**Kick-off: tracked landmine detection robot for contest teams**

A small firm that builds contest robots to order wants a radio-driven, tracked metal-detecting robot for university teams. Each order is for one team, and the firm expects five a year. It sells at about €2,400, so parts and shop time should stay under €1,200. Teams repair it themselves with hand tools between runs.

The ground is a level outdoor arena of dry sand and short grass with stones up to 30 mm high. Air may be damp, but there is no driving in rain. The mines are dummies, and nobody will clear real ground with it.

What it must do:

- Show the operator 30 g of steel under 50 mm of soil, and sweep the whole width it rolls over before it gets there.
- Drive at 0.2 m/s or more and turn on the spot, on ground with a friction of 0.8.
- Run 20 minutes at an average of 30 W from a 12 V supply, four runs to a charge.
- Back out along its own path after a find. The operator's camera and pointer must face the rear and both sides, turning through at least 240 degrees.
- Hold a marker block, 10 to 50 mm thick and up to 0.5 kg, above the deck; clamp and release it by radio; keep it held with the power off.
- Stop every drive from one switch on the robot.

Limits: it travels in a case measuring 750 x 320 x 420 mm inside, ready to run, and weighs no more than 8 kg. People will grab the highest point, so that must take 20 N sideways.

Teams already own two items that we must fit. One is a class 2 laser pointer, 22 mm in diameter and 158 mm long, with its own cell. The other is a 32 mm square camera board with its own sender, four M2 threads on a 28 mm square, and a 5 V supply.

---

**Sand, stones and turning on the spot**

I size for the full 8 kg, or 78 N. Four wheels are the cheap way over sand, but they put that weight on four small patches. Two belts spread it over 2 x 38 x 229 mm, about 4.5 kPa. Jointed track links would need moulds or dozens of pins a side, which five robots a year and the cost aim rule out. A double-sided timing belt is a bought track: its inner ribs take the drive and its outer ribs grip the ground. With 66 teeth of 12.7 mm and 30-tooth wheels, the axles come 228.6 mm apart.

Turning on the spot is the hard case. With even pressure the ground resists with 0.8 x 78 x 0.229 / 4 = 3.6 N m. Over the 232 mm between tracks that is 15.4 N a belt, or 0.93 N m at the wheel's 60.6 mm pitch radius. If all the weight sits at the ends of the belts, it doubles to 1.9 N m. The 12 V gearmotors give 1.8 N m rated and 2.3 N m peak. At 250 degrees a second the belt moves 381 x 250 / 360 = 265 mm/s.

The wheel's middle stands 43 mm beyond the gearbox's boss. Each belt run carries about 50 N of tension, and peak torque adds 2.3 / 0.0606 = 38 N, so the wheel sees 138 N. On the bare 6 mm shaft that means 280 MPa, before its flat is counted. I therefore put a steel hub over the shaft and run it in two sealed bearings, 14.5 mm apart, in an aluminium housing. The outer bearing carries 138 x 40 / 14.5 = 380 N and the shaft only turns the hub. Motor, housing and hub draw out through the side plate as one unit.

The drive wheel is acetal, turned and then milled with its teeth. Fifteen teeth are in mesh over 190 mm. Nylon grows by half a per cent or more in damp air, about 1 mm over that arc, and the tooth spaces have only a few tenths of play. The idlers have a smooth tread, so nylon serves there. Their growth does change the belt tension, so a screw in the rear wall draws each axle back from outside, and the team sets it before a run.

**Keeping metal away from the coil**

I choose pulse induction because one coil both sends and listens. Any metal nearby answers too, and that settles the hull. A folded aluminium tub would be light but would ring in the coil's field. Milled PA6 plate gives no echo, takes screw threads and needs no tooling. The side plates are 10 mm thick, with 2 mm deep pockets that locate the cross walls, the shelf and the boom seat before any screw goes in.

The cover is 1 mm stainless 304, laser-cut and bent. It needs no paint, and its eddy currents die away faster than those of aluminium. Its remaining echo is zeroed with a potentiometer on the detector board.

The boom is a 20 x 12 mm pine strip, which is cheap and not metal. If its tip catches and lifts the bow, the force is 78 x 114 / 556 = 16 N. That bends the wood at the seat's edge with 16 x 274 / 480 = 9 MPa, against 24 for common graded pine. The coil has 24 turns on a flat ABS former between two foam pads. It rides about 60 mm up, and the lowest edge of the pad clears the ground by 35 mm.

The belts roll over 270 mm, so the coil spans 270 mm as well. One of 172 mm would be lighter, but would leave 49 mm unswept on each side. The full-width pad reaches 140 mm to each side, and 16 N at its corner twists the boom. In a strip 8 mm thick that would make 6.8 MPa, about what pine bears along the grain; in the 12 mm strip it makes 3.3 MPa.

The battery lies low at the rear to balance the boom, so the motors go in front, end to end across the hull. Four runs take 4 x 0.33 x 30 = 40 Wh. Ten sub-C nickel-metal-hydride cells of 4.5 Ah hold 54 Wh.

**A jaw that stays shut**

The marker block is held between a fixed upper paddle and a lower one that rises on the mast. A servo and lever would be quicker, but would let go when the power is off. An M4 screw has a lead angle of 3.6 degrees, below the friction angle of greased steel on bronze, so it holds by itself. At 0.42 N mm per newton, the rated 15 N takes 6.3 mN m. A plain 555 motor does that without a gearbox and moves the paddle at 25 mm/s.

The mast is half-inch PVC pipe, which suits the budget. A keyway 2.2 mm deep keeps the carriage from turning. The common 2.8 mm wall would be left with 0.6 mm there, so I take the 4 mm wall. The hand's 20 N at the motor's top stresses the pipe to about 7 MPa at the keyway's end. The tees are printed in PA12, since each joins a sleeve, a branch and either bearing seats or a key in one piece. Two flanged bearings in the upper tee take the screw's thrust both ways, so none reaches the motor. Two Hall switches inside the pipe stop the carriage 4 mm short of either end.

**Looking back**

The head stands behind the mast, where it sees the way out. Its axis leans back 10 degrees, so that facing astern the pointer meets the ground about 1.2 m behind the tracks. A 270 degree hobby servo turns it. The head's weight off its axis makes about 0.07 N m, of which the lean leaves 0.01, against 0.3 rated. A continuous-rotation drive would need slip contacts for the camera's lead, and the brief doesn't ask for full turns.

**Leads, assembly and service**

The control board hangs face down under the shelf, which roofs it. Six screws drop the floor together with the battery and lay open all the board's plugs. The main switch drops a relay that feeds all drives. The mast motor's wires snap into ears on the upper tee and run taut to a tie at the foot, clear of the carriage. The coil's leads part at a plug by the boom's root; with its middle screw out and the other two slackened, the boom pulls out forward.

The hull is screwed up first, then drives, idlers and belts. Search head and cover follow. The mast is lowered through the cover's slot and screwed from below, the sighting head goes on, and the control board and floor come last.

**Check against the brief**

- Case: met. 671 mm long with the head straight back, 280 wide, 374 high, inside 750 x 320 x 420.
- Mass: budgeted at 6 kg, perhaps 7 with all hardware; to be weighed.
- Speed: met, 0.26 m/s against 0.2. Turning: met at even pressure; with the weight at the belt ends it needs more than the rated torque but less than peak.
- Stones: met ahead of the tracks, where the nose clears 35 mm. It allows a change of slope of only 6 degrees, though, and a 30 mm stone under the rear of the tracks can tip it by 7.5 and ground it: missed there. Stones under the middle of both belts tip it further as its weight passes over them: the nose, 327 mm past the front axles, could drop by up to 327 x 30 / 114 = 86 mm. No useful coil height clears that, so the search head needs a smooth plastic skid, turned up in front and at the sides to above 30 mm, to slide over ground and stones. Its slopes have to be worked out, so that the tracks can push it over a stone, also sideways in a turn, and it still fits the case's 320 mm.
- Sweep width: met in size for straight driving, the coil spans 270 of 270 mm. Missed in a turn on the spot: the belts' corners swing out to √(114² + 135²) = 177 mm from the middle, over ground the coil hasn't passed. A way of turning that keeps to swept ground has to be worked out and put to the buyer before release. The coil's response under the belts' outer edges is to be tested.
- 30 g of steel under 50 mm: to be tested. The zero must be reset whenever the boom has been out.
- Energy: met, 54 Wh against 40.
- Damp air: the acetal wheels keep the belts in mesh and the track bearings are sealed. The boards and the pine are still bare in the model and need lacquer.
- Pointer and camera: both fit, in a 22.5 mm bore and on four holes 28 mm apart. The control board supplies the camera's 5 V.
- View: met, 270 degrees against 240, though the pointer shines level to the sides and slightly upward beyond them. Mast and cover hide most of the coil from the camera, and the pointer can't reach a find under it.
- Marker: met for size, 8.5 to 59.5 mm between the limit switches. The screw stays shut with the power off; the grip on 0.5 kg is to be tested. On a hard object the spinning motor may wind the squeeze up to an estimated 185 N, so fingers must stay out. The radio works the jaw both ways, and backing off from that squeeze takes an estimated 41 N mm of the motor's 60. Springs between lift nut and carriage must soften this both ways; their rate and travel have to be worked out for a squeeze that doesn't injure a finger.
- Sideways 20 N: pipe has margin, since its 7 MPa, even tripled by the notch at the keyway's end, stays well under PVC's 45 or so; the joint at the mast cap is to be tested.
- One switch: met, through the relay.
- Repair: met for whole units. Belts, drives, boom and control board come off with hand tools; the motors' leads are soldered to them but unplug at the board.
- Cost: not costed; parts and shop hours have to be priced against the €1,200 before release. Bought belts, PVC pipe, pine, a hobby servo and the absence of moulds serve it.

The model that follows still lacks the jaw's springs and the search head's skid. Next:

1. Size the jaw's springs, fit them and measure the squeeze; no release before that.
2. Work out the skid and fit it, then try the search head over stones and on the buried steel, also under the belts' outer edges, where the coil responds less. This holds up release too.
3. Also before release, work out the way of turning and put it to the buyer, lacquer the boards and the pine, and price parts and shop hours.

design.py (build123d, millimetres) builds the pieces and their assembly, and ends with product, the parts list, where each made piece names the folder of its shop programs. Its other words: bodies: what moves as one, the first standing still; joins: how the copies of a body hold; joints: a tree, each at 0 in the pose drawn; flexible: thin and springy; stops: copies that meet at the end of a range; couples: gears, screws, belts and cables; rolls: how it runs on the floor; cables: drawn only; order: each copy with the way it comes from, and how far; show: about six seconds of the product at work; along: threaded on before the wire is fixed; in_place: wound, tied or threaded where it sits; yearly: how many are made in a year; spec: the ratings, loads, sizes and flows of such a product; drives: what moves each axis; tools: tool points with their payload. Part 1 of 4:

FILE: design.py
"""Tracked landmine detection robot: two belt tracks, a search coil on a boom, a screw lift on a mast and a panning laser head."""

import math
from typing import NamedTuple

from build123d import *


# ---------------------------------------------------------------- Fasteners
PITCH = {2: 0.4, 3: 0.5, 4: 0.7, 5: 0.8, 6: 0.75, 8: 1.25}  # M6 is the switch's fine thread
CLEAR = {2: 2.4, 3: 3.4, 4: 4.5, 8: 8.5}
SINK = {3: 6.8, 4: 9.1}  # for ISO 10642 heads
DRILL_POINT = 118

# ---------------------------------------------------------------- Tracks
BELT_PITCH, BELT_TEETH, BELT_WIDTH = 12.7, 66, 38.1  # double-sided timing belt 330 DH 150
BELT_WEB, RIB_HEIGHT, RIB_ROOT, RIB_R, TOOTH_FLANK = 1.4, 2.3, 6.1, 1, 20  # ISO 5296 tooth, section H
WHEEL_TEETH, WHEEL_D, WHEEL_WIDTH = 30, 119.9, 42  # ISO 5294 pulley, section H
GROOVE_WIDTH, GROOVE_DEPTH, GROOVE_EDGE_R = 4.19, 3.05, 1.6
GROOVE_R = 2.6  # the flanks run on below the standard's flat bottom into one radius, which a long cutter can reach
WHEEL_DISH_D, WHEEL_WEB, WHEEL_PILOT_D, WHEEL_SCREW_R, WHEEL_ANGLE = 102, 21, 8, 10.5, -48
IDLER_TREAD_D = WHEEL_D - 2 * RIB_HEIGHT
IDLER_FLANGE_D, IDLER_FLANGE, IDLER_WIDTH, IDLER_DISH_D = 124, 4, 48, 92
IDLER_LIP, IDLER_WEB, IDLER_SCREW_R = 3, 32, 16.5
IDLER_BOSS_D, IDLER_RECESS = 48, 14  # a ring recess in the face toward the hull lightens the wheel
IDLER_HUB_D, IDLER_HUB_FLANGE_D, IDLER_HUB_FLANGE = 26, 41, 3
IDLER_BEARING = (8, 22, 7)  # 608-2RS, sealed on both sides
GEARBOX_BEARING, WHEEL_BEARING = (12, 21, 5), (15, 24, 5)  # 6801-2RS and 6802-2RS, sealed on both sides
SLEEVE_LENGTH, SLEEVE_D = 10, 12
AXLE_X = (BELT_TEETH - WHEEL_TEETH) * BELT_PITCH / 4
AXLE_Z = WHEEL_D / 2 + BELT_WEB + RIB_HEIGHT
TRACK_Y = 116
WHEEL_Y, IDLER_Y = TRACK_Y - WHEEL_WIDTH / 2, TRACK_Y - IDLER_WIDTH / 2

# ---------------------------------------------------------------- Hull
HULL_Y, PLATE = 81, 10
INNER_Y = HULL_Y - PLATE
HULL_REAR, HULL_FRONT, HULL_BOTTOM, HULL_TOP = -160, 170, 44, 132
KNEE_X, KNEE_R, TAIL_ANGLE = -134, 35, 50
FLOOR, FLOOR_WIDTH, FLOOR_SCREW_Y = 5, 2 * INNER_Y - 0.5, 45  # drops out with the battery
FLOOR_Z = HULL_BOTTOM + FLOOR
SHELF_TOP, SHELF_FRONT = 86, 72  # carries the mast, and roofs the control board
REAR_WALL_X, BULKHEAD_X = -151, -52
SEAT_X, SEAT_WIDTH = 152.5, 30
WALL_SCREW_Z, SHELF_SCREW_X = (55, 74), (-14, 33)
SHELF_REAR, SHELF_Z = BULKHEAD_X + PLATE / 2, SHELF_TOP - PLATE / 2
HULL_SCREW = 20
DADO, DADO_PLAY, DADO_RELIEF_D = 2, 0.1, 3
SPAN_Y = INNER_Y + DADO
SLACK, TAKE_UP = 8, 2  # idler slot ahead of and behind the axle
TUG, TUG_WEB, TUG_HEIGHT, TUG_SPAN = 10, 2, 26, (-26, 13)
TUG_POCKET = (19, 13.2, 3.5)  # holds the axle's nut by its flats, so that the belt is set from outside
TUG_SCREW_Y = INNER_Y - TUG / 2
JACK_Y, JACK_Z = 25, 72

# ---------------------------------------------------------------- Track drives
GEARBOX_D, GEARBOX_LENGTH, GEARBOX_OFFSET, GEARBOX_CIRCLE = 37, 26.5, 7, 31  # 37 mm gearmotor face
GEARBOX_BOSS_D, GEARBOX_BOSS, DRIVE_SHAFT_D, DRIVE_SHAFT_FLAT, DRIVE_SHAFT_LENGTH, DRIVE_CAN_LENGTH = 12, 6, 6, 2.5, 22, 31
GEARBOX_SCREWS = [(GEARBOX_CIRCLE / 2 * math.cos(math.radians(a)), GEARBOX_OFFSET + GEARBOX_CIRCLE / 2 * math.sin(math.radians(a))) for a in (0, 60, 120, 180)]
HOUSING, HOUSING_R, HOUSING_FLANGE, BARREL_D, BARREL = 52, 4, 12, 40, 14  # motor, bearings and hub draw out of the side plate as one unit
HOUSING_SCREWS = [(x, GEARBOX_OFFSET + y) for x in (-19, 19) for y in (-19, 19)]
GEARBOX_Y, HOUSING_TOP = HULL_Y - BARREL, BARREL + HOUSING_FLANGE
DRIVE_HUB_D, DRIVE_HUB_FLANGE, DRIVE_HUB_WAIST_D, DRIVE_HUB_SHOULDER_D, HUB_SET_SCREW_Z = 30, 8, 14, 16.8, 17.5

# ---------------------------------------------------------------- Battery and control
BATTERY, BATTERY_X, BATTERY_SEAT = (46, 115, 43), -99, 2.5
STRAP, STRAP_WIDTH, STRAP_FOOT, STRAP_SCREW_X = 1.5, 25, 15.5, 33.5
BATTERY_PAD, BATTERY_PAD_SQUEEZE = 5, 1.5
STRAP_INSIDE = (BATTERY[0] + 1, BATTERY[2] - BATTERY_SEAT + BATTERY_PAD - BATTERY_PAD_SQUEEZE)
FUSE_HOLDER, FUSE_AT, FUSE_WIRE_X = (26, 20, 12), (-106, -26), -7
BATTERY_PLUG, BATTERY_PLUG_AT = (10.2, 21, 5.2), (-99, 45)  # XT30 pair
CLIP, CLIP_BASE, CLIP_WAY = 10, 1, (5.2, 2.6)
BOARD, BOARD_HOLE, SPACER = 1.6, 3.2, 5
CONTROL, CONTROL_X = (70, 124), 31  # hangs face down under the shelf, so its +y is the robot's right
CONTROL_HOLES = [(x, y) for x in (-30, 30) for y in (-57, 0, 57)]
FLOOR_SPACER = 18  # under the heads of the board's screws, which so reach the floor and lead a grounded belly's load past the relay into the shelf
POWER_PITCH, POWER_PLUG, POWER_AT = 3.96, (18, 8.4, 8.5), (-21, -44)  # JST VH, side entry: the battery's lead comes from astern
PLUG_SERIES = {"XH": (2.5, 4.9, 5.8, 9.8), "PH": (2, 3.9, 4.5, 8)}  # JST: pitch, width beyond the outer poles, depth, height with the plug home
PLUGS = {
    "Two-pole plug": ("XH", 2), "Three-pole plug": ("XH", 3), "Four-pole plug": ("XH", 4), "Five-pole plug": ("XH", 5), "Six-pole plug": ("XH", 6),
    "Small two-pole plug": ("PH", 2), "Small three-pole plug": ("PH", 3), "Small four-pole plug": ("PH", 4), "Small five-pole plug": ("PH", 5),
}
SOCKET_X = 29
SOCKETS = {  # on the control board's rear and front edges; only the two track drives share a size
    "charge": ("Small five-pole plug", -SOCKET_X, -28), "lift": ("Four-pole plug", -SOCKET_X, -11),
    "limits": ("Small three-pole plug", -SOCKET_X, 11), "servo": ("Three-pole plug", -SOCKET_X, 24),
    "panel": ("Six-pole plug", SOCKET_X, -42), "camera": ("Small two-pole plug", SOCKET_X, -24),
    "left drive": ("Two-pole plug", SOCKET_X, -11), "right drive": ("Two-pole plug", SOCKET_X, 11),
    "receiver": ("Small four-pole plug", SOCKET_X, 24), "detector": ("Five-pole plug", SOCKET_X, 41),
}
POWER_WIRE, TAIL_WIRE = 1.7, 1.2  # stranded, 0.33 and 0.2 mm2; the first is thin enough for an XH contact
LEAD_WINDOW, LEAD_WINDOW_AT = (20, 32, 5), (-32, 44)  # one each side of the mast, under the closed part of the cover
RECEIVER, RECEIVER_AT = (36, 20, 11), (83, 72)  # upright on the right side plate

# ---------------------------------------------------------------- Cover and deck
SHEET = 1
KINK_X, KINK_R, DECK_ANGLE = -50, 20, 8
DECK_LENGTH, BROW_R, NOSE_ANGLE, NOSE_LENGTH = 219, 16, 53, 55
CHIN_R, CHIN_ANGLE, CHIN_LENGTH, NOSE_HOLE = 25, 70, 26, 7
TAIL_LENGTH, TAIL_SCREW, COVER_SCREW_X = 31, 24, -70
COVER_SCREW_Y = HULL_Y - PLATE / 2
SLOT_REAR, SLOT_FRONT, SLOT_WIDTH, SLOT_R = -58, 92, 44, 5  # the front end is measured up the deck, as are the sizes below
DETECTOR, DETECTOR_AT = (68, 122), (120, 8)
DETECTOR_HOLES = [(21, -51.5), (21, 51.5), (-21, 51.5), (-28, -41)]
TERMINALS, SIGNAL_PAD, POT_AT = {"coil": (-19, -51), "supply": (-1, -51)}, (-30, 26), (2, 55)
TERMINAL_PITCH, TERMINAL_MOUTH, TERMINAL_WIRE_Z = 5.08, -19, 4.5  # Phoenix MSTB 2.5 header and plug
PANEL, PANEL_U = (54, 2 * HULL_Y, 4), 182
POST_U, POST_D, POST_WALL, POST_LENGTH = 170, 6, 1, 26  # stands in a socket in the side plate's edge
POST_GAP = POST_U * math.tan(math.radians(DECK_ANGLE))
LAMP, LAMP_Y, LAMP_BASE, LAMP_PAD = 16, 51, 1.5, (-6.3, 2.5)
LAMP_WINDOW, LAMP_WINDOW_U = (23, 17), -3  # open behind the lamp, where its wires leave the pads
LAMP_LEAD_D, LAMP_LEAD_U = 5, -11  # closed with silicone round the wires
SWITCH_HOLE = 6.2
DOUBLER, DOUBLER_X = (54, 136, 2), -88
EDGE_STRIP, EDGE_STRIP_WALL, EDGE_STRIP_REAR = 3, 1, 77  # round the slot's front end, where the detector's wires go down
DECK_CLIP_AT, SIGNAL_CLIP_AT = (83, -31), (101, 13)  # on and under the deck: they keep those wires ahead of the lower paddle

# ---------------------------------------------------------------- Mast and lift
MAST_X, PIPE_D, PIPE_WALL, PIPE_TOP = -29, 21.3, 4, 294  # half-inch PVC pipe, schedule 80, at its mean wall
PIPE_SEAT_D = 14  # reamed for the cap's plug, since the raw bore runs from 12.8 to 13.9
FOOT_D, FOOT_HEIGHT, FOOT_FLOOR, FOOT_PILOT_D, FOOT_PILOT = 38, 30, 4, 16, 4  # passes through the cover's slot
FOOT_SCREWS = [(15 * math.cos(math.radians(a)), 15 * math.sin(math.radians(a))) for a in (0, 120, 240)]
FOOT_WAY_D, FOOT_PIN, FOOT_PIN_Z = 12, (3, 12), 22  # way for the limit board's plug, and the dowel that clocks the pipe
ROD_OFFSET, ROD_LENGTH = 30, 170  # hangs from the upper tee
ROD_BEARING, ROD_BEARING_FLANGE, ROD_BEARING_LAND_D = (6, 12, 4), (13.6, 0.8), 7.7  # MF126ZZ, one each side of the upper branch
SHIM = (4.1, 8, 0.5)  # DIN 988
ROD_X = MAST_X + ROD_OFFSET
UPPER_Z, LOWER_Z, LIFT_DOWN = 264, 186, 24
TEE_D, TEE_BORE, BRANCH_D, BRANCH_FLAT, BRANCH_END = 28, 21.8, 23, 12, 38
BRANCH_FLAT_WIDTH, TEE_BLEND, TEE_SEAM = 15, 3, 0.3
WIRE_EAR, WIRE_EAR_AT, WIRE_EAR_SPAN, WIRE_EAR_SLIT = 6, (28, 20), (-5, 0), 1.3  # on the upper branch: the motor's wires snap in, clear of rod and carriage
FOOT_TIE_Z, FOOT_TIE_WIRES = 110, (-60, 60)  # draws those wires taut down the mast
UPPER_TEE, LOWER_TEE = (-22, PIPE_TOP - UPPER_Z), (-22, 21)  # ends, from the branch
LIFT_RANGE = (-LIFT_DOWN, UPPER_Z + UPPER_TEE[0] - LOWER_Z - LOWER_TEE[1])
KEY, KEY_TIP, KEY_SPAN, KEYWAY, KEYWAY_DEPTH = 4.4, 8.8, (-21, 20), 5, 2.2  # keeps the carriage from turning
KEYWAY_END_Z = LOWER_Z + KEY_SPAN[0] - LIFT_DOWN
MAGNET, MAGNET_X = (8, 2), 12  # in the lower tee, behind the hub's spigot
LIMIT, LIMIT_X, LIMIT_SLOT = (92, 8), 2, 6  # the limit board hangs inside the pipe from a slot in the cap's plug
LIMIT_MARGIN, LIMIT_REACH = 4, 6  # a Hall switch trips this far before each stop, and this far from the magnet's middle
TEE_SCREW_Z, HUB_SCREW_X = -16, 18
SPIGOT_D, SPIGOT_LENGTH, HUB_D, HUB_FLANGE, PADDLE_SCREW_R = 16, 24, 34, 8, 13
UPPER_PIN, LOWER_PIN = (8, 5), (11, 11)  # diameter, and length ahead of the paddle
PADDLE, UPPER_PADDLE, UPPER_MARK = 6, (176, 35), 71
PADDLE_SCREW, PADDLE_SCREW_HEAD = 12, 7.5  # ISO 7046 M4
LOBE_X, LOBE_Y, LOBE_R, HUMP_Y, HUMP_R, VALLEY_R, VALLEY_ANGLE = 47.5, -4, 13.5, 7, 14, 17, 120
HUMP_HOLE = (1.5, 3)  # in the lower paddle's crown
NUT_FLANGE_D, NUT_FLANGE, NUT_NECK_D, NUT_NECK, NUT_SHANK_D, NUT_SHANK, NUT_THREAD = 20, 2.5, 11, 9, 8, 27, 12
NUT_FLATS, NUT_SEAT = 9, 2
NUT_CLIP, NUT_PLAY = (7, 14, 0.9), 0.2
CAP_D, CAP, PLUG_D, PLUG_LENGTH = 38, 9, PIPE_SEAT_D - 0.15, 62
COLLAR_FLANGE_D, COLLAR_FLANGE, COLLAR_D, COLLAR_HEIGHT = 57, 4, 43, 23
COLLAR_SCREWS = [(25 * math.cos(math.radians(a)), 25 * math.sin(math.radians(a))) for a in (162, 198)]
COLLAR_SET_SCREW = (9, 250)  # height and direction
CAN_D, CAN_LENGTH, CAN_BOSS_D, CAN_BOSS, CAN_SCREW_Y = 35.8, 57, 13, 4, 12.5  # 555 motor face
ROTOR_D, ROTOR_FLAT, ROTOR_OUT = 3.17, 1.2, 17
COUPLING_D, COUPLING_LENGTH, COUPLING_THREAD, COUPLING_SCREW_Z = 10, 22, 10, (7.5, 17)
JOURNAL_D, JOURNAL_BORE, JOURNAL_SHOULDER, JOURNAL_PASS_D = ROD_BEARING[0] - 0.02, 4.1, (7.6, 0.5), 7  # the coupling runs on through both bearings, and the rod inside it
COLLAR_Z = PIPE_TOP + CAP
CAN_Z = COLLAR_Z + COLLAR_FLANGE
ROD_GRIP = BRANCH_FLAT + ROD_BEARING_FLANGE[1]
COUPLING_Z = UPPER_Z + ROD_GRIP + JOURNAL_SHOULDER[1]
LIMIT_Z = PIPE_TOP - PLUG_LENGTH + LIMIT_SLOT - LIMIT[0] / 2
LIMIT_SWITCHES = [LOWER_Z + end + math.copysign(LIMIT_REACH - LIMIT_MARGIN, end) - LIMIT_Z for end in LIFT_RANGE]
LIMIT_PADS_X = 6 - LIMIT[0] / 2
MOTOR_TIE_Z, LEAD_SLEEVE = 350, (3.6, 4.4, 16)
TERMINAL_TAB, TERMINAL_SLEEVE_D = 5, 2.5
WIRE_ARCH, TERMINAL_SLEEVE_SPAN = 135, (43, 128)  # each wire arches from its tab down into the lead sleeve; degrees round that arch

# ---------------------------------------------------------------- Head
HEAD_X, HEAD_LEAN, HEAD_PAN, PAN_SWING = -75, 10, -18, 135  # to 45 deg off the bow, past the mast
BASE, BASE_HEIGHT, BASE_SEAT, BASE_SCREW_Y = (28, 66), 10, 1.5, 12
SERVO, SERVO_OFFSET, SERVO_LUG_Z, SERVO_LUG = (20, 40, 36.5), 10, 27, 2.5  # standard servo
SERVO_HOLES = [(x, SERVO_OFFSET + y) for x in (-5, 5) for y in (-24, 24)]
SERVO_LUGS, SERVO_GROMMET, SERVO_SEAMS = (18.5, 54), 5, (7, 25.5)
SERVO_POST, SERVO_PLAY, SERVO_FLOAT = 2, 0.3, 0.5
INSERT_D, BASE_INSERT, LASER_INSERT, BASE_SHOULDER = 4, 6, 4, 2
SPLINE_D, SPLINE_TOP, HORN_D, HORN_TOP, HORN_SCREW_R = 5.9, 42, 20, 44, 7  # 25-tooth spline and disc horn
HEAD_FOOT_D, HEAD_FOOT, HEAD_SPIGOT_D, HEAD_SPIGOT, HEAD_FOOT_RECESS = 36, 8, 24, 14, 2
HEAD_FOOT_Z = HORN_TOP - HEAD_FOOT_RECESS
NECK_Z, NECK_D, NECK_SCREW_Z = HEAD_FOOT_Z + HEAD_FOOT, 30, 7
LASER_Z, LASER_D, LASER_SPAN = 88, 22, (-114, 44)
DISC_X, DISC_D, DISC, DISC_DROP, CAMERA_DROP = -74, 70, 4, 19, 33
RUN_D, RUN_SPAN, LASER_SCREW_X, HEAD_TIE_X = 27, (DISC_X + DISC, 10), -30, -62
CAMERA, CAMERA_POST, LENS_D, LENS_OUT, CAMERA_LEAD = 32, 6, 15, 48, 1.6
CAMERA_HOLES = [(x, y) for x in (-14, 14) for y in (-14, 14)]  # 32 mm camera board

# ---------------------------------------------------------------- Boom and search coil
BOOM_Z, BOOM_DROOP, BOOM, BOOM_ROOT = 85.5, 7, (308, 20, 12), -SEAT_WIDTH / 2
CLAMP, CLAMP_SCREW_Y, CLAMP_GAP = (SEAT_WIDTH, 52, 8), 18, 1.5  # drawn down from under the hull by three screws, the middle one through the boom
COIL_X, COIL_SIZE, COIL_R = 208, (162, 270), 20  # as wide as the belts roll
COIL_WIRE, COIL_PITCH, COIL_LAYERS, COIL_TURNS = 0.5, 0.6, 6, 4  # 24 turns, close-wound
FORMER, FORMER_ARM = 4, 10
TAPE, TAPE_WIDTH = 0.4, 19
COIL_PLUG, COIL_PLUG_AT, COIL_PLUG_PITCH = (28, 8, 7), (-34, 70), 2.5  # JST SM pair on the boom seat's front
SPLICE, SPLICE_AT, BOOM_TIE_X = (2.4, 12), (108, 1.6), 96  # under the upper pad the winding's ends are soldered to stranded tails, which are tied to the boom
LOWER_PAD, UPPER_PAD = (170, 280, 15), 10
UPPER_PAD_REAR, UPPER_PAD_WAIST, UPPER_PAD_FRONT, UPPER_PAD_NOSE = (93, 140), (215, 126), (303, 138), 313


# ---------------------------------------------------------------- Frames
def toward(angle, length=1.0):
    return Vector(math.cos(math.radians(angle)), math.sin(math.radians(angle))) * length


def facing(at, way):
    """A frame whose z points the given way."""
    return Plane(origin=at, z_dir=way).location


def flank(side, x, y, z):
    """A frame on the right (-1) or left (+1) of the hull, with z outward and y up."""
    return Plane(origin=(x, side * y, z), x_dir=(-side, 0, 0), z_dir=(0, side, 0)).location


def across(x, y=0, z=0):
    """A frame with z forward and y up."""
    return Plane(origin=(x, y, z), x_dir=(0, 1, 0), z_dir=(1, 0, 0)).location


def spot(frame, x=0, y=0, z=0):
    return (frame * Pos(x, y, z)).position


def heading(frame, x=0, y=0, z=1):
    return spot(frame, x, y, z) - frame.position


SIDES = (-1, 1)
UP, DOWN = (0, 0, 1), (0, 0, -1)
FLIP = Rot(180, 0, 0)
DECK = Pos(KINK_X, 0, HULL_TOP) * Rot(0, -DECK_ANGLE, 0) * Pos(0, 0, SHEET)
TAIL = Pos(KNEE_X, 0, HULL_TOP) * Rot(0, -TAIL_ANGLE, 0) * Pos(0, 0, SHEET)
NOSE = DECK * Pos(DECK_LENGTH, 0, -SHEET) * Rot(0, DECK_ANGLE + NOSE_ANGLE, 0)
CHIN = NOSE * Pos(NOSE_LENGTH, 0, 0) * Rot(0, CHIN_ANGLE - NOSE_ANGLE, 0) * Pos(0, 0, SHEET)
BOOM_FRAME = Pos(SEAT_X, 0, BOOM_Z) * Rot(0, BOOM_DROOP, 0)
SERVO_SEAT = Pos(0, 0, BASE_HEIGHT) * Rot(0, -HEAD_LEAN, 0)
BASE_FRAME = Pos(HEAD_X, 0, HULL_TOP + SHEET)
SERVO_FRAME = BASE_FRAME * SERVO_SEAT
HEAD = SERVO_FRAME * Rot(0, 0, HEAD_PAN)
DETECTOR_FRAME = DECK * Pos(*DETECTOR_AT, SPACER)
CONTROL_FRAME = Pos(CONTROL_X, 0, SHELF_TOP - PLATE - SPACER) * FLIP
LIMIT_FRAME = Plane(origin=(MAST_X + LIMIT_X, 0, LIMIT_Z), x_dir=UP, z_dir=(1, 0, 0)).location
RECEIVER_FRAME = Plane(origin=(RECEIVER_AT[0], -INNER_Y, RECEIVER_AT[1]), x_dir=UP, z_dir=(0, 1, 0)).location
COIL_PLUG_FRAME = across(SEAT_X + SEAT_WIDTH / 2, *COIL_PLUG_AT)
BATTERY_TOP = FLOOR_Z - BATTERY_SEAT + BATTERY[2]
CLIPS = {
    "battery": Pos(BULKHEAD_X, -POWER_AT[1], SHELF_TOP),
    "camera": SERVO_FRAME * Plane(origin=(SERVO[0] / 2, 20, 20), x_dir=DOWN, z_dir=(1, 0, 0)).location,
    "deck": DECK * Pos(*DECK_CLIP_AT) * Rot(0, 0, 90),
    "signal": DECK * Pos(*SIGNAL_CLIP_AT, -SHEET) * FLIP,
}


# ---------------------------------------------------------------- Features
class Drilling(NamedTuple):
    """A hole of diameter d and full depth; tapped to thread depth if tap is given, countersunk to sink, reamed to ream."""

    at: tuple
    along: tuple
    d: float
    depth: float
    tap: int = 0
    thread: float = 0
    sink: float = 0
    point: float = DRILL_POINT
    ream: float = 0


def tapped(at, along, m, thread, through=False):
    """A blind hole is drilled three pitches past its thread; a through hole is tapped two pitches out of the far face."""
    thread += 2 * PITCH[m] * through
    return Drilling(tuple(at), tuple(along), m - PITCH[m], thread + 3 * PITCH[m], m, thread)


def clearance(at, along, m, depth, sunk=False):
    return Drilling(tuple(at), tuple(along), CLEAR[m], depth + 0.5, sink=SINK[m] if sunk else 0)


def drill(holes):
    """Cuts the holes from the part that is being built."""
    cutters = []
    for hole in holes:
        r, axis = (hole.ream or hole.d) / 2, Plane(origin=hole.at, z_dir=hole.along)
        mouth = max(hole.tap / 2, r)
        profile = [(0, 0), (hole.sink / 2, 0), (mouth, hole.sink / 2 - mouth)] if hole.sink else [(0, 0), (mouth, 0)]
        profile += [(mouth, hole.thread), (r, hole.thread)] if hole.tap else []
        profile += [(r, hole.depth), (0, hole.depth + r / math.tan(math.radians(hole.point / 2)))]
        cutters.append(axis.location * Solid.revolve(Face(Wire.make_polygon([(x, 0, z) for x, z in profile])), 360, Axis.Z))
    for cutter in cutters:
        add(cutter, mode=Mode.SUBTRACT)


def outline(corners, plane=Plane.XY):
    """A sketch through corners (x, y), or (x, y, size): rounded if size is positive, chamfered if negative."""
    with BuildSketch(plane) as sketch:
        with BuildLine():
            Polyline(*[c[:2] for c in corners], close=True)
        make_face()
        for x, y, size in (c for c in corners if len(c) == 3):
            vertex = sketch.vertices().sort_by_distance((x, y, 0))[0]
            fillet(vertex, size) if size > 0 else chamfer(vertex, -size)
    return sketch.sketch


def turn(profile):
    """Revolves a profile of (radius, z) corners about z."""
    revolve(outline(profile, Plane.XZ), Axis.Z)


def block(length, width, low, high, radius=0, at=(0, 0), mode=Mode.ADD):
    """Extrudes a rectangle, with rounded corners if a radius is given, from z = low to high."""
    with BuildSketch(Plane.XY.offset(low)) as sketch:
        with Locations(at):
            RectangleRounded(length, width, radius) if radius else Rectangle(length, width)
    extrude(sketch.sketch, high - low, mode=mode)


def rounds(d, low, high, at=((0, 0),), plane=Plane.XY, mode=Mode.ADD):
    """Extrudes circles from low to high along the plane's normal."""
    with BuildSketch(plane.offset(low)) as sketch:
        with Locations(*at):
            Circle(d / 2)
    extrude(sketch.sketch, high - low, dir=plane.z_dir, mode=mode)


# ---------------------------------------------------------------- Hull pieces
SIDE_OUTLINE = [
    (HULL_REAR, HULL_BOTTOM, 4), (HULL_FRONT, HULL_BOTTOM, 4), (HULL_FRONT, HULL_TOP, 18), (KNEE_X, HULL_TOP, KNEE_R),
    (HULL_REAR, HULL_TOP - (KNEE_X - HULL_REAR) * math.tan(math.radians(TAIL_ANGLE)), 20),
]
WALL_SCREWS = {REAR_WALL_X: WALL_SCREW_Z, BULKHEAD_X: WALL_SCREW_Z[1:], SEAT_X: WALL_SCREW_Z}
SIDE_SCREWS = [(x, z) for x, heights in WALL_SCREWS.items() for z in heights] + [(x, SHELF_Z) for x in SHELF_SCREW_X]
WALL_HEIGHT, END_THREAD = SHELF_TOP - FLOOR_Z, HULL_SCREW - PLATE + DADO + 2
DADO_PLACES = [((x, FLOOR_Z + WALL_HEIGHT / 2), (width, WALL_HEIGHT)) for x, width in ((REAR_WALL_X, PLATE), (BULKHEAD_X, PLATE), (SEAT_X, SEAT_WIDTH))]
DADO_PLACES += [(((SHELF_REAR + SHELF_FRONT) / 2, SHELF_Z), (SHELF_FRONT - SHELF_REAR, PLATE))]
DADOS = [(at, (length + 2 * DADO_PLAY, height + 2 * DADO_PLAY)) for at, (length, height) in DADO_PLACES]
DADO_RELIEFS = [(x + u * (length / 2 - 1), z + v * (height / 2 - 1)) for (x, z), (length, height) in DADOS for u in SIDES for v in SIDES]
FLOOR_SCREWS = [(x, s * FLOOR_SCREW_Y) for x in (REAR_WALL_X, BULKHEAD_X, SEAT_X) for s in SIDES]
STRAP_SCREWS = [(BATTERY_X + s * STRAP_SCREW_X, 0) for s in SIDES]
CLAMP_SCREWS = [(SEAT_X, k * CLAMP_SCREW_Y) for k in (-1, 0, 1)]
COVER_FIXINGS = [(Pos(COVER_SCREW_X, 0, HULL_TOP + SHEET), SHEET), (TAIL * Pos(-TAIL_SCREW, 0, 0), SHEET), (DECK * Pos(POST_U, 0, 0), SHEET + POST_LENGTH)]
POST_SOCKET_D = POST_D + 0.2
BARREL_AT, BARREL_HOLE_D = (AXLE_X, AXLE_Z + GEARBOX_OFFSET), BARREL_D + 0.2


def side_holes(side):
    """Holes of a side plate: the post's socket, those through its outer face, and those down its top edge."""
    x = lambda forward: -side * forward
    outer = [clearance((x(u), z, PLATE), DOWN, 4, PLATE, sunk=True) for u, z in SIDE_SCREWS]
    outer += [tapped((x(AXLE_X + u), AXLE_Z + v, PLATE), DOWN, 4, PLATE, through=True) for u, v in HOUSING_SCREWS]
    edge = lambda frame, z: ((x(spot(frame, z=z).X), spot(frame, z=z).Z, PLATE / 2), (-x(heading(frame).X), -heading(frame).Z, 0))
    socket = Drilling(*edge(COVER_FIXINGS[2][0], 0.6 - SHEET - POST_GAP), POST_SOCKET_D, POST_LENGTH - POST_GAP + 0.6, point=180)
    return [socket] + outer + [tapped(*edge(frame, 0.3 - gap), 3, 13) for frame, gap in COVER_FIXINGS]


def make_side_plate_right():
    with BuildPart() as plate:
        extrude(outline(SIDE_OUTLINE), PLATE, dir=UP)
        rounds(BARREL_HOLE_D, 0, PLATE, [BARREL_AT], mode=Mode.SUBTRACT)
        with BuildSketch():
            with Locations((-AXLE_X + (SLACK - TAKE_UP) / 2, AXLE_Z)):
                SlotCenterToCenter(SLACK + TAKE_UP, CLEAR[8])
        extrude(amount=PLATE, mode=Mode.SUBTRACT)
        for at, size in DADOS:
            block(*size, 0, DADO, at=at, mode=Mode.SUBTRACT)
        rounds(DADO_RELIEF_D, 0, DADO, DADO_RELIEFS, mode=Mode.SUBTRACT)
        drill(side_holes(-1))
    return plate.part


def make_side_plate_left():
    with BuildPart() as plate:
        add(make_side_plate_right())
        mirror(about=Plane.YZ, mode=Mode.REPLACE)
    return plate.part


FLOOR_SPAN = (REAR_WALL_X - PLATE / 2, SEAT_X + SEAT_WIDTH / 2)
BATTERY_POCKET = (BATTERY[0] + 0.6, BATTERY[1] + 0.6, 5)
FLOOR_HOLES = [clearance((x, y, 0), UP, 4, FLOOR, sunk=True) for x, y in FLOOR_SCREWS + STRAP_SCREWS]
FLOOR_HOLES += [clearance((MAST_X + x, y, 0), UP, 8, FLOOR) for x, y in FOOT_SCREWS]  # let the mast's screws through, and drain the hull
FLOOR_HOLES += [clearance((x, y, 0), UP, 8, FLOOR) for x, y in CLAMP_SCREWS]


def make_floor():
    with BuildPart() as floor:
        block(FLOOR_SPAN[1] - FLOOR_SPAN[0], FLOOR_WIDTH, 0, FLOOR, at=(sum(FLOOR_SPAN) / 2, 0))
        block(*BATTERY_POCKET[:2], FLOOR - BATTERY_SEAT, FLOOR, BATTERY_POCKET[2], (BATTERY_X, 0), Mode.SUBTRACT)
        drill(FLOOR_HOLES)
    return floor.part


TENSION_HOLES = [clearance((s * TUG_SCREW_Y, AXLE_Z - FLOOR_Z, PLATE), DOWN, 4, PLATE) for s in SIDES]
JACK_AT, JACK_D, JACK_RECESS_D, JACK_WALL = (JACK_Y, JACK_Z - FLOOR_Z), 8.2, 20, 3


def wall_holes(x):
    ends = [tapped((s * SPAN_Y, z - FLOOR_Z, PLATE / 2), (-s, 0, 0), 4, END_THREAD) for s in SIDES for z in WALL_SCREWS[x]]
    return ends + [tapped((s * FLOOR_SCREW_Y, 0, PLATE / 2), (0, 1, 0), 4, HULL_SCREW - FLOOR + 2) for s in SIDES]


def make_bulkhead():
    with BuildPart() as wall:
        block(2 * SPAN_Y, WALL_HEIGHT, 0, PLATE, at=(0, WALL_HEIGHT / 2))
        drill(wall_holes(BULKHEAD_X))
    return wall.part


def make_rear_wall():
    with BuildPart() as wall:
        block(2 * SPAN_Y, WALL_HEIGHT, 0, PLATE, at=(0, WALL_HEIGHT / 2))
        rounds(JACK_RECESS_D, JACK_WALL, PLATE, [JACK_AT], mode=Mode.SUBTRACT)
        rounds(JACK_D, 0, PLATE, [JACK_AT], mode=Mode.SUBTRACT)
        drill(wall_holes(REAR_WALL_X) + TENSION_HOLES)
    return wall.part


LEAD_WINDOWS = [(LEAD_WINDOW_AT[0], s * LEAD_WINDOW_AT[1]) for s in SIDES]
SHELF_POCKET, SHELF_POCKET_DEPTH = (48, 104, 8), 6
SHELF_EDGE_HOLES = [tapped((x, s * SPAN_Y, PLATE / 2), (0, -s, 0), 4, END_THREAD) for s in SIDES for x in SHELF_SCREW_X]
SHELF_FACE_HOLES = [clearance((MAST_X + x, y, 0), UP, 4, PLATE) for x, y in FOOT_SCREWS]
SHELF_FACE_HOLES += [tapped((CONTROL_X + x, y, 0), UP, 3, 6.2) for x, y in CONTROL_HOLES]
SHELF_PILOT_D = FOOT_PILOT_D + 0.2


def make_shelf():
    with BuildPart() as shelf:
        block(SHELF_FRONT - SHELF_REAR, 2 * SPAN_Y, 0, PLATE, at=((SHELF_FRONT + SHELF_REAR) / 2, 0))
        block(*SHELF_POCKET[:2], 0, SHELF_POCKET_DEPTH, SHELF_POCKET[2], (CONTROL_X, 0), Mode.SUBTRACT)
        for at in LEAD_WINDOWS:
            block(*LEAD_WINDOW[:2], 0, PLATE, LEAD_WINDOW[2], at, Mode.SUBTRACT)
        rounds(SHELF_PILOT_D, 0, PLATE, [(MAST_X, 0)], mode=Mode.SUBTRACT)
        drill(SHELF_EDGE_HOLES + SHELF_FACE_HOLES)
    return shelf.part


SEAT_STOCK = 40
SEAT_TOP = Pos(0, 0, BOOM_Z - FLOOR_Z) * Rot(0, BOOM_DROOP, 0) * Pos(0, 0, -CLAMP_GAP)
SEAT_SLOT = (BOOM[1] + 0.3, BOOM[2] - CLAMP_GAP)
SEAT_HOLES = [tapped((0, s * SPAN_Y, z - FLOOR_Z), (0, -s, 0), 4, END_THREAD) for s in SIDES for z in WALL_SCREWS[SEAT_X]]
SEAT_HOLES += [tapped((0, s * FLOOR_SCREW_Y, 0), UP, 4, HULL_SCREW - FLOOR + 2) for s in SIDES]
SEAT_HOLES += [clearance((0, y, 0), UP, 4, BOOM_Z - FLOOR_Z) for _, y in CLAMP_SCREWS]


def make_boom_seat():
    with BuildPart() as seat:
        block(SEAT_WIDTH, 2 * SPAN_Y, 0, SEAT_STOCK)
        split(bisect_by=Plane(SEAT_TOP), keep=Keep.BOTTOM)
        with BuildSketch(Plane(SEAT_TOP)):
            Rectangle(2 * SEAT_WIDTH, SEAT_SLOT[0])
        extrude(amount=-SEAT_SLOT[1], mode=Mode.SUBTRACT)
        drill(SEAT_HOLES)
    return seat.part


CLAMP_PLUMB = Rot(0, -BOOM_DROOP, 0)
CLAMP_HOLES = [tapped(spot(CLAMP_PLUMB, 0, y, -0.3), heading(CLAMP_PLUMB), 4, CLAMP[2] + 0.6, through=True) for _, y in CLAMP_SCREWS]


def make_boom_clamp():
    with BuildPart() as clamp:
        block(CLAMP[0], CLAMP[1], 0, CLAMP[2], 4)
        drill(CLAMP_HOLES)
    return clamp.part


def make_battery_strap():
    x, z, t = STRAP_INSIDE[0] / 2, STRAP_INSIDE[1], STRAP
    end = x + t + STRAP_FOOT
    half = [(x, z, t), (x, 0, 2 * t), (end, 0), (end, t), (x + t, t, t), (x + t, z + t, 2 * t)]
    with BuildPart() as strap:
        extrude(outline(half + [(-c[0], *c[1:]) for c in reversed(half)], Plane.XZ), STRAP_WIDTH / 2, both=True)
        rounds(CLEAR[4], 0, t, [(s * STRAP_SCREW_X, 0) for s in SIDES], mode=Mode.SUBTRACT)
    return strap.part


def make_battery_pad():
    with BuildPart() as pad:
        block(BATTERY[0] - 4, STRAP_WIDTH, 0, BATTERY_PAD, 2)
    return pad.part


# ---------------------------------------------------------------- Running gear
GEARBOX_BEARING_Z, WHEEL_BEARING_Z, GEARBOX_SCREW_Z = GEARBOX_BOSS + 0.5, HOUSING_TOP - WHEEL_BEARING[2], 16
HOUSING_BORES = [  # diameter and floor: two seats H7, and the pilot for the gearbox's boss
    (WHEEL_BEARING[1] + 0.02, WHEEL_BEARING_Z), (GEARBOX_BEARING[1] + 0.02, GEARBOX_BOSS), (GEARBOX_BOSS_D + 0.05, 0),
]
HOUSING_COUNTERBORE_D = 6
HOUSING_HOLES = [clearance((x, y, GEARBOX_SCREW_Z), DOWN, 3, GEARBOX_SCREW_Z) for x, y in GEARBOX_SCREWS]
HOUSING_HOLES += [clearance((x, y, HOUSING_TOP), DOWN, 4, HOUSING_FLANGE, sunk=True) for x, y in HOUSING_SCREWS]
KEY_HOLE_AT = (0, GEARBOX_OFFSET - HOUSING / 2, HUB_SET_SCREW_Z)
KEY_HOLES = [tapped(KEY_HOLE_AT, (0, 1, 0), 5, -KEY_HOLE_AT[1] - GEARBOX_BEARING[1] / 2 + 0.5, through=True)]  # to the hub's set screw; a screw plug shuts it


def make_drive_housing():
    with BuildPart() as housing:
        block(HOUSING, HOUSING, BARREL, HOUSING_TOP, HOUSING_R, (0, GEARBOX_OFFSET))
        rounds(BARREL_D, 0, BARREL, [(0, GEARBOX_OFFSET)])
        for d, floor in HOUSING_BORES:
            rounds(d, floor, HOUSING_TOP, mode=Mode.SUBTRACT)
        rounds(HOUSING_COUNTERBORE_D, GEARBOX_SCREW_Z, HOUSING_TOP, GEARBOX_SCREWS, mode=Mode.SUBTRACT)
        drill(HOUSING_HOLES + KEY_HOLES)
    return housing.part


WHEEL_Z = WHEEL_Y - GEARBOX_Y
HUB_FACE, HUB_END, HUB_BORE = WHEEL_Z + DRIVE_HUB_FLANGE, WHEEL_Z + WHEEL_WEB + 0.5, DRIVE_SHAFT_LENGTH + 2
HUB_JOURNALS, HUB_PILOT_D = (GEARBOX_BEARING[0] + 0.01, WHEEL_BEARING[0] + 0.01), WHEEL_PILOT_D - 0.06  # journals k5
HUB_WAIST_Z, HUB_SCREW_WAY = GEARBOX_BEARING_Z + GEARBOX_BEARING[2], toward(-90 - WHEEL_ANGLE)
DRIVE_HUB_PROFILE = [
    (DRIVE_SHAFT_D / 2, GEARBOX_BEARING_Z, -0.3), (HUB_JOURNALS[0] / 2, GEARBOX_BEARING_Z, -0.5), (HUB_JOURNALS[0] / 2, HUB_WAIST_Z),
    (DRIVE_HUB_WAIST_D / 2, HUB_WAIST_Z), (DRIVE_HUB_WAIST_D / 2, WHEEL_BEARING_Z - 1), (HUB_JOURNALS[1] / 2, WHEEL_BEARING_Z), (HUB_JOURNALS[1] / 2, HOUSING_TOP),
    (DRIVE_HUB_SHOULDER_D / 2, HOUSING_TOP), (DRIVE_HUB_SHOULDER_D / 2, WHEEL_Z), (DRIVE_HUB_D / 2, WHEEL_Z, -0.5),
    (DRIVE_HUB_D / 2, HUB_FACE, -0.5), (HUB_PILOT_D / 2, HUB_FACE), (HUB_PILOT_D / 2, HUB_END, -0.8), (0, HUB_END),
    (0, HUB_BORE + 2.5), (DRIVE_SHAFT_D / 2 - 0.1, HUB_BORE + 0.75), (DRIVE_SHAFT_D / 2 - 0.1, HUB_BORE), (DRIVE_SHAFT_D / 2, HUB_BORE),
]
DRIVE_HUB_HOLES = [tapped((s * WHEEL_SCREW_R, 0, HUB_FACE), DOWN, 4, DRIVE_HUB_FLANGE, through=True) for s in SIDES]
DRIVE_HUB_HOLES += [
    Drilling(tuple(HUB_SCREW_WAY * DRIVE_HUB_WAIST_D / 2 + (0, 0, HUB_SET_SCREW_Z)), tuple(-HUB_SCREW_WAY), 4 - PITCH[4], DRIVE_HUB_WAIST_D / 2 + 0.8, 4, DRIVE_HUB_WAIST_D / 2 - 0.5),
]


def make_drive_hub():
    with BuildPart() as hub:
        turn(DRIVE_HUB_PROFILE)
        drill(DRIVE_HUB_HOLES)
    return hub.part


WHEEL_RECESS_D = DRIVE_HUB_D + 0.5
DRIVE_WHEEL_PROFILE = [
    (WHEEL_RECESS_D / 2, 0, -0.5), (WHEEL_D / 2, 0, -0.6), (WHEEL_D / 2, WHEEL_WIDTH, -0.6), (WHEEL_DISH_D / 2, WHEEL_WIDTH, -0.6),
    (WHEEL_DISH_D / 2, WHEEL_WIDTH - 5), (WHEEL_DISH_D / 2 - 2, WHEEL_WIDTH - 5), (WHEEL_DISH_D / 2 - 4, WHEEL_WEB, 6), (WHEEL_PILOT_D / 2, WHEEL_WEB),
    (WHEEL_PILOT_D / 2, DRIVE_HUB_FLANGE), (WHEEL_RECESS_D / 2, DRIVE_HUB_FLANGE),
]
DRIVE_WHEEL_HOLES = [clearance((s * WHEEL_SCREW_R, 0, WHEEL_WEB), DOWN, 4, WHEEL_WEB - DRIVE_HUB_FLANGE) for s in SIDES]
GROOVE_PHASE = -WHEEL_ANGLE % (360 / WHEEL_TEETH)
FLANK_WAY, FLANK_NORMAL = toward(TOOTH_FLANK), toward(90 + TOOTH_FLANK)
GROOVE_CENTRE = WHEEL_D / 2 - GROOVE_DEPTH + (GROOVE_R - GROOVE_WIDTH / 2 * FLANK_WAY.X) / FLANK_WAY.Y


def groove_side():
    """Where one side of a tooth space leaves the root's radius, meets the edge's radius, and runs out on the rim."""
    root = Vector(GROOVE_CENTRE, 0) + FLANK_NORMAL * GROOVE_R
    beside, radius = root + FLANK_NORMAL * GROOVE_EDGE_R, WHEEL_D / 2 - GROOVE_EDGE_R
    run = FLANK_WAY * (math.sqrt(radius**2 - beside.dot(FLANK_NORMAL) ** 2) - beside.dot(FLANK_WAY))
    return root, root + run, (beside + run) * (WHEEL_D / 2 / radius)


def groove():
    """One tooth space, on the x axis and open outward."""
    (root, edge, rim), outside = groove_side(), WHEEL_D / 2 + 1
    with BuildSketch() as sketch:
        with BuildLine() as side:
            RadiusArc((GROOVE_CENTRE - GROOVE_R, 0), root, GROOVE_R)
            Line(root, edge)
            RadiusArc(edge, rim, -GROOVE_EDGE_R)
            Polyline(rim, (outside, rim.Y), (outside, 0))
            mirror(side.line, Plane.XZ)
        make_face()
    return sketch.sketch


def make_drive_wheel():
    space = groove()
    with BuildPart() as wheel:
        turn(DRIVE_WHEEL_PROFILE)
        with BuildSketch():
            with PolarLocations(0, WHEEL_TEETH, GROOVE_PHASE):
                add(space)
        extrude(amount=WHEEL_WIDTH, dir=UP, mode=Mode.SUBTRACT)
        drill(DRIVE_WHEEL_HOLES)
    return wheel.part


IDLER_LIP_D, IDLER_STEP_D, IDLER_STEP = 18, 62, 2
IDLER_PROFILE = [
    (IDLER_LIP_D / 2, 0, -0.5), (IDLER_FLANGE_D / 2, 0, 2), (IDLER_FLANGE_D / 2, IDLER_FLANGE), (IDLER_TREAD_D / 2, IDLER_FLANGE),
    (IDLER_TREAD_D / 2, IDLER_WIDTH - IDLER_FLANGE), (IDLER_FLANGE_D / 2, IDLER_WIDTH - IDLER_FLANGE), (IDLER_FLANGE_D / 2, IDLER_WIDTH, 2),
    (IDLER_DISH_D / 2, IDLER_WIDTH, -0.6), (IDLER_DISH_D / 2 - 2, IDLER_WEB + IDLER_STEP, 3), (IDLER_STEP_D / 2, IDLER_WEB + IDLER_STEP),
    (IDLER_STEP_D / 2 - IDLER_STEP, IDLER_WEB), (IDLER_HUB_D / 2, IDLER_WEB, -0.5), (IDLER_HUB_D / 2, IDLER_LIP), (IDLER_LIP_D / 2, IDLER_LIP),
]
IDLER_HOLES = [tapped((0, s * IDLER_SCREW_R, IDLER_WEB), DOWN, 3, 9) for s in SIDES]

def make_idler_wheel():
    with BuildPart() as wheel:
        turn(IDLER_PROFILE)
        with BuildSketch():
            Circle(IDLER_DISH_D / 2)
            Circle(IDLER_BOSS_D / 2, mode=Mode.SUBTRACT)
        extrude(amount=IDLER_RECESS, mode=Mode.SUBTRACT)
        drill(IDLER_HOLES)
    return wheel.part


IDLER_HUB_LENGTH, BEARING_STACK = IDLER_WEB - IDLER_LIP, 2 * IDLER_BEARING[2] + SLEEVE_LENGTH
IDLER_HUB_TOP, IDLER_HUB_EYE, IDLER_SEAT_D = IDLER_HUB_LENGTH + IDLER_HUB_FLANGE, 19, IDLER_BEARING[1] - 0.01  # seat M7
IDLER_HUB_PROFILE = [
    (IDLER_SEAT_D / 2, 0, -0.4), (IDLER_HUB_D / 2 - 0.04, 0, -0.6), (IDLER_HUB_D / 2 - 0.04, IDLER_HUB_LENGTH),
    (IDLER_HUB_FLANGE_D / 2, IDLER_HUB_LENGTH), (IDLER_HUB_FLANGE_D / 2, IDLER_HUB_TOP, -0.4), (IDLER_HUB_EYE / 2, IDLER_HUB_TOP, -0.5),
    (IDLER_HUB_EYE / 2, BEARING_STACK), (IDLER_SEAT_D / 2, BEARING_STACK),
]
IDLER_HUB_HOLES = [clearance((0, s * IDLER_SCREW_R, IDLER_HUB_TOP), DOWN, 3, IDLER_HUB_FLANGE) for s in SIDES]


def make_idler_hub():
    with BuildPart() as hub:
        turn(IDLER_HUB_PROFILE)
        drill(IDLER_HUB_HOLES)
    return hub.part


SLEEVE_BORE = 8.2
SLEEVE_PROFILE = [(SLEEVE_BORE / 2, 0, -0.3), (SLEEVE_D / 2, 0, -0.3), (SLEEVE_D / 2, SLEEVE_LENGTH, -0.3), (SLEEVE_BORE / 2, SLEEVE_LENGTH, -0.3)]
IDLER_SPACER_D, IDLER_SPACER_LENGTH = 24, IDLER_Y + IDLER_LIP - HULL_Y
IDLER_SPACER_PROFILE = [
    (SLEEVE_BORE / 2, 0, -0.3), (IDLER_SPACER_D / 2, 0, -0.5), (IDLER_SPACER_D / 2, 6), (SLEEVE_D / 2, 10),
    (SLEEVE_D / 2, IDLER_SPACER_LENGTH, -0.3), (SLEEVE_BORE / 2, IDLER_SPACER_LENGTH, -0.3),
]


def make_idler_sleeve():
    with BuildPart() as sleeve:
        turn(SLEEVE_PROFILE)
    return sleeve.part


def make_idler_spacer():
    with BuildPart() as spacer:
        turn(IDLER_SPACER_PROFILE)
    return spacer.part


TUG_HOLES = [tapped((TUG_SPAN[0], 0, TUG / 2), (1, 0, 0), 4, -TUG_SPAN[0] - TUG_POCKET[0] / 2, through=True)]


def make_tug():  # its screw draws the idler back to 50 N of belt tension before a run, and the axle then clamps it
    with BuildPart() as tug:
        block(TUG_SPAN[1] - TUG_SPAN[0], TUG_HEIGHT, 0, TUG, 3, (sum(TUG_SPAN) / 2, 0))
        block(*TUG_POCKET[:2], TUG_WEB, TUG, TUG_POCKET[2], mode=Mode.SUBTRACT)
        rounds(CLEAR[8], 0, TUG, mode=Mode.SUBTRACT)
        drill(TUG_HOLES)
    return tug.part


# ---------------------------------------------------------------- Cover and deck pieces
COVER_RUNS = [  # length to the next corner on the underside, and heading
    (TAIL_LENGTH, TAIL_ANGLE), (KINK_X - KNEE_X, 0), (DECK_LENGTH, DECK_ANGLE), (NOSE_LENGTH, -NOSE_ANGLE), (CHIN_LENGTH, -CHIN_ANGLE),
]
COVER_RADII = (KNEE_R, KINK_R, BROW_R, CHIN_R)
BASE_SCREWS = [(HEAD_X, SERVO_OFFSET + s * BASE_SCREW_Y) for s in SIDES]
REAR_DECK_HOLES = [(COVER_SCREW_X, s * COVER_SCREW_Y, CLEAR[3]) for s in SIDES] + [(x, y, CLEAR[3]) for x, y in BASE_SCREWS]
DECK_HOLES = [(DETECTOR_AT[0] + x, DETECTOR_AT[1] + y, CLEAR[3]) for x, y in DETECTOR_HOLES] + [(PANEL_U, 0, SWITCH_HOLE)]
DECK_HOLES += [(POST_U, s * COVER_SCREW_Y, CLEAR[3]) for s in SIDES] + [(PANEL_U + LAMP_LEAD_U, s * LAMP_Y, LAMP_LEAD_D) for s in SIDES]
TAIL_HOLES = [(-TAIL_SCREW, s * COVER_SCREW_Y, CLEAR[3]) for s in SIDES]
CHIN_HOLES = [(CHIN_LENGTH - NOSE_HOLE, s * COVER_SCREW_Y, CLEAR[3]) for s in SIDES]


def cover_section():
    corner = Vector(KNEE_X, HULL_TOP) - toward(TAIL_ANGLE, TAIL_LENGTH)
    under, over = [(corner.X, corner.Y)], [tuple(corner + toward(TAIL_ANGLE + 90, SHEET))[:2]]
    for (length, angle), (_, onward), radius in zip(COVER_RUNS, COVER_RUNS[1:] + COVER_RUNS[-1:], COVER_RADII + (0,)):
        corner += toward(angle, length)
        top = corner + toward((angle + onward) / 2 + 90, SHEET / math.cos(math.radians(angle - onward) / 2))
        below, above = (radius, radius + SHEET) if onward < angle else (radius + SHEET, radius)
        under.append((corner.X, corner.Y, below)[: 3 if radius else 2])
        over.append((top.X, top.Y, above)[: 3 if radius else 2])
    return under + over[::-1]


def slot_corners():
    rear, half = SLOT_REAR - KINK_X, SLOT_WIDTH / 2
    return [(rear, -half, half - 2), (SLOT_FRONT, -half, SLOT_R), (SLOT_FRONT, half, SLOT_R), (rear, half, half - 2)]


def make_cover():
    with BuildPart() as cover:
        extrude(outline(cover_section(), Plane.XZ), HULL_Y, both=True)
        extrude(outline(slot_corners(), Plane(DECK)), 4, both=True, mode=Mode.SUBTRACT)
        for frame, holes in ((TAIL, TAIL_HOLES), (Pos(0, 0, HULL_TOP + SHEET), REAR_DECK_HOLES), (DECK, DECK_HOLES), (CHIN, CHIN_HOLES)):
            with BuildSketch(Plane(frame)):
                for x, y, d in holes:
                    with Locations((x, y)):
                        Circle(d / 2)
            extrude(amount=2, both=True, mode=Mode.SUBTRACT)
    return cover.part


def make_doubler():
    with BuildPart() as doubler:
        block(*DOUBLER[:2], 0, DOUBLER[2], 4, (DOUBLER_X, 0))
        rounds(CLEAR[3], 0, DOUBLER[2], BASE_SCREWS, mode=Mode.SUBTRACT)
    return doubler.part


def make_cover_post():
    with BuildPart() as post:
        rounds(POST_D, -POST_LENGTH, 0)
        rounds(POST_D - 2 * POST_WALL, -POST_LENGTH, 0, mode=Mode.SUBTRACT)
    return post.part


def make_switch_panel():
    with BuildPart() as panel:
        with BuildSketch():
            RectangleRounded(PANEL[0], PANEL[1], 3)
            Circle(SWITCH_HOLE / 2, mode=Mode.SUBTRACT)
            with Locations([(LAMP_WINDOW_U, s * LAMP_Y) for s in SIDES]):
                RectangleRounded(*LAMP_WINDOW, 1, mode=Mode.SUBTRACT)
            with Locations([(POST_U - PANEL_U, s * COVER_SCREW_Y) for s in SIDES]):
                Circle(CLEAR[3] / 2, mode=Mode.SUBTRACT)
        extrude(amount=PANEL[2])
    return panel.part


def make_detector_board():
    with BuildPart() as board:
        block(*DETECTOR, 0, BOARD)
        rounds(BOARD_HOLE, 0, BOARD, DETECTOR_HOLES, mode=Mode.SUBTRACT)
    return board.part


def make_control_board():
    with BuildPart() as board:
        block(*CONTROL, 0, BOARD)
        rounds(BOARD_HOLE, 0, BOARD, CONTROL_HOLES, mode=Mode.SUBTRACT)
        rounds(1.7, 0, BOARD, [(POWER_AT[0], POWER_AT[1] + s * POWER_PITCH / 2) for s in SIDES], mode=Mode.SUBTRACT)
    return board.part


def make_limit_board():
    with BuildPart() as board:
        block(*LIMIT, 0, BOARD)
    return board.part


# ---------------------------------------------------------------- Mast pieces
FOOT_BORE = PIPE_D + 0.1
MAST_FOOT_PROFILE = [
    (FOOT_WAY_D / 2, -FOOT_PILOT), (FOOT_PILOT_D / 2, -FOOT_PILOT, -1), (FOOT_PILOT_D / 2, 0), (FOOT_D / 2, 0, -0.5),
    (FOOT_D / 2, FOOT_HEIGHT, -2), (FOOT_BORE / 2, FOOT_HEIGHT, -1), (FOOT_BORE / 2, FOOT_FLOOR), (FOOT_WAY_D / 2, FOOT_FLOOR),
]
MAST_FOOT_HOLES = [tapped((x, y, 0), UP, 4, 12) for x, y in FOOT_SCREWS]
MAST_FOOT_HOLES += [Drilling((-FOOT_D / 2, 0, FOOT_PIN_Z), (1, 0, 0), FOOT_PIN[0] + 0.1, (FOOT_D - FOOT_BORE) / 2 + 0.5)]


def make_mast_foot():
    with BuildPart() as foot:
        turn(MAST_FOOT_PROFILE)
        drill(MAST_FOOT_HOLES)
    return foot.part


PIPE_Z = SHELF_TOP + FOOT_FLOOR
PIPE_LENGTH = PIPE_TOP - PIPE_Z
PIPE_HOLES = [
    Drilling((PIPE_LENGTH, 0, 0), (-1, 0, 0), PIPE_SEAT_D - 0.5, PLUG_LENGTH + 3, ream=PIPE_SEAT_D),
    clearance((UPPER_Z + TEE_SCREW_Z - PIPE_Z, -PIPE_D / 2, 0), (0, 1, 0), 3, PIPE_WALL + 1),
    Drilling((FOOT_PIN_Z - FOOT_FLOOR, -PIPE_D / 2, 0), (0, 1, 0), FOOT_PIN[0] + 0.1, PIPE_WALL + 1),
]
KEYWAY_SPAN = (KEYWAY_END_Z - PIPE_Z, PIPE_LENGTH + KEYWAY)


def make_mast_pipe():
    with BuildPart() as pipe:
        rounds(PIPE_D, 0, PIPE_LENGTH, plane=Plane.YZ)
        rounds(PIPE_D - 2 * PIPE_WALL, 0, PIPE_LENGTH, plane=Plane.YZ, mode=Mode.SUBTRACT)
        with BuildSketch(Plane.XY.offset(PIPE_D / 2 - KEYWAY_DEPTH)):  # its end is the lift's lower stop, behind the limit switch
            with Locations((sum(KEYWAY_SPAN) / 2, 0)):
                SlotOverall(KEYWAY_SPAN[1] - KEYWAY_SPAN[0], KEYWAY)
        extrude(amount=PIPE_WALL, mode=Mode.SUBTRACT)
        drill(PIPE_HOLES)
    return pipe.part


def tee(ends):
    with BuildPart() as body:
        turn([(0, ends[0]), (TEE_D / 2, ends[0], -0.8), (TEE_D / 2, ends[1], -0.8), (0, ends[1])])
        rounds(BRANCH_D, 0, BRANCH_END, plane=Plane.YZ)
        fillet(body.edges().filter_by(GeomType.BSPLINE), TEE_BLEND)
        block(BRANCH_END, BRANCH_FLAT_WIDTH, -BRANCH_FLAT, BRANCH_FLAT, at=(BRANCH_END / 2, 0))
    add(body.part)
    turn_out = [(0, ends[0]), (TEE_BORE / 2 + 0.6, ends[0]), (TEE_BORE / 2, ends[0] + 0.6), (TEE_BORE / 2, ends[1] - 0.6), (TEE_BORE / 2 + 0.6, ends[1]), (0, ends[1])]
    revolve(outline(turn_out, Plane.XZ), Axis.Z, mode=Mode.SUBTRACT)
    rounds(SPIGOT_D + 0.5, BRANCH_END - SPIGOT_LENGTH - 0.5, BRANCH_END, plane=Plane.YZ, mode=Mode.SUBTRACT)


ROD_SEATS = [Drilling((ROD_OFFSET, 0, BRANCH_FLAT), DOWN, ROD_BEARING[1] - 0.3, 2 * BRANCH_FLAT + 2, ream=ROD_BEARING[1] - 0.03)]  # both in one pass


def make_upper_tee():
    with BuildPart() as part:
        tee(UPPER_TEE)
        for s in SIDES:
            x, y = WIRE_EAR_AT[0], s * WIRE_EAR_AT[1]
            with BuildSketch(Plane.XY.offset(WIRE_EAR_SPAN[0])):
                add(outline([(x + u * WIRE_EAR / 2, s * (SPIGOT_D / 2 + 1)) for u in SIDES] + [(x - u * WIRE_EAR / 2, y + s * WIRE_EAR / 2, 2) for u in SIDES]))
                with Locations((x, y)):
                    Circle(POWER_WIRE / 2 + 0.1, mode=Mode.SUBTRACT)
                with Locations((x, y + s * WIRE_EAR / 2)):
                    Rectangle(WIRE_EAR_SLIT, WIRE_EAR, mode=Mode.SUBTRACT)
            extrude(amount=WIRE_EAR_SPAN[1] - WIRE_EAR_SPAN[0], dir=UP)
        drill(ROD_SEATS)
        rounds(CLEAR[3], 0, BRANCH_FLAT, [(HUB_SCREW_X, 0)], mode=Mode.SUBTRACT)
        rounds(CLEAR[3], -TEE_D, 0, [(0, TEE_SCREW_Z)], Plane.YZ, Mode.SUBTRACT)
    return part.part


NUT_HOLE_D = NUT_SHANK_D + 0.1
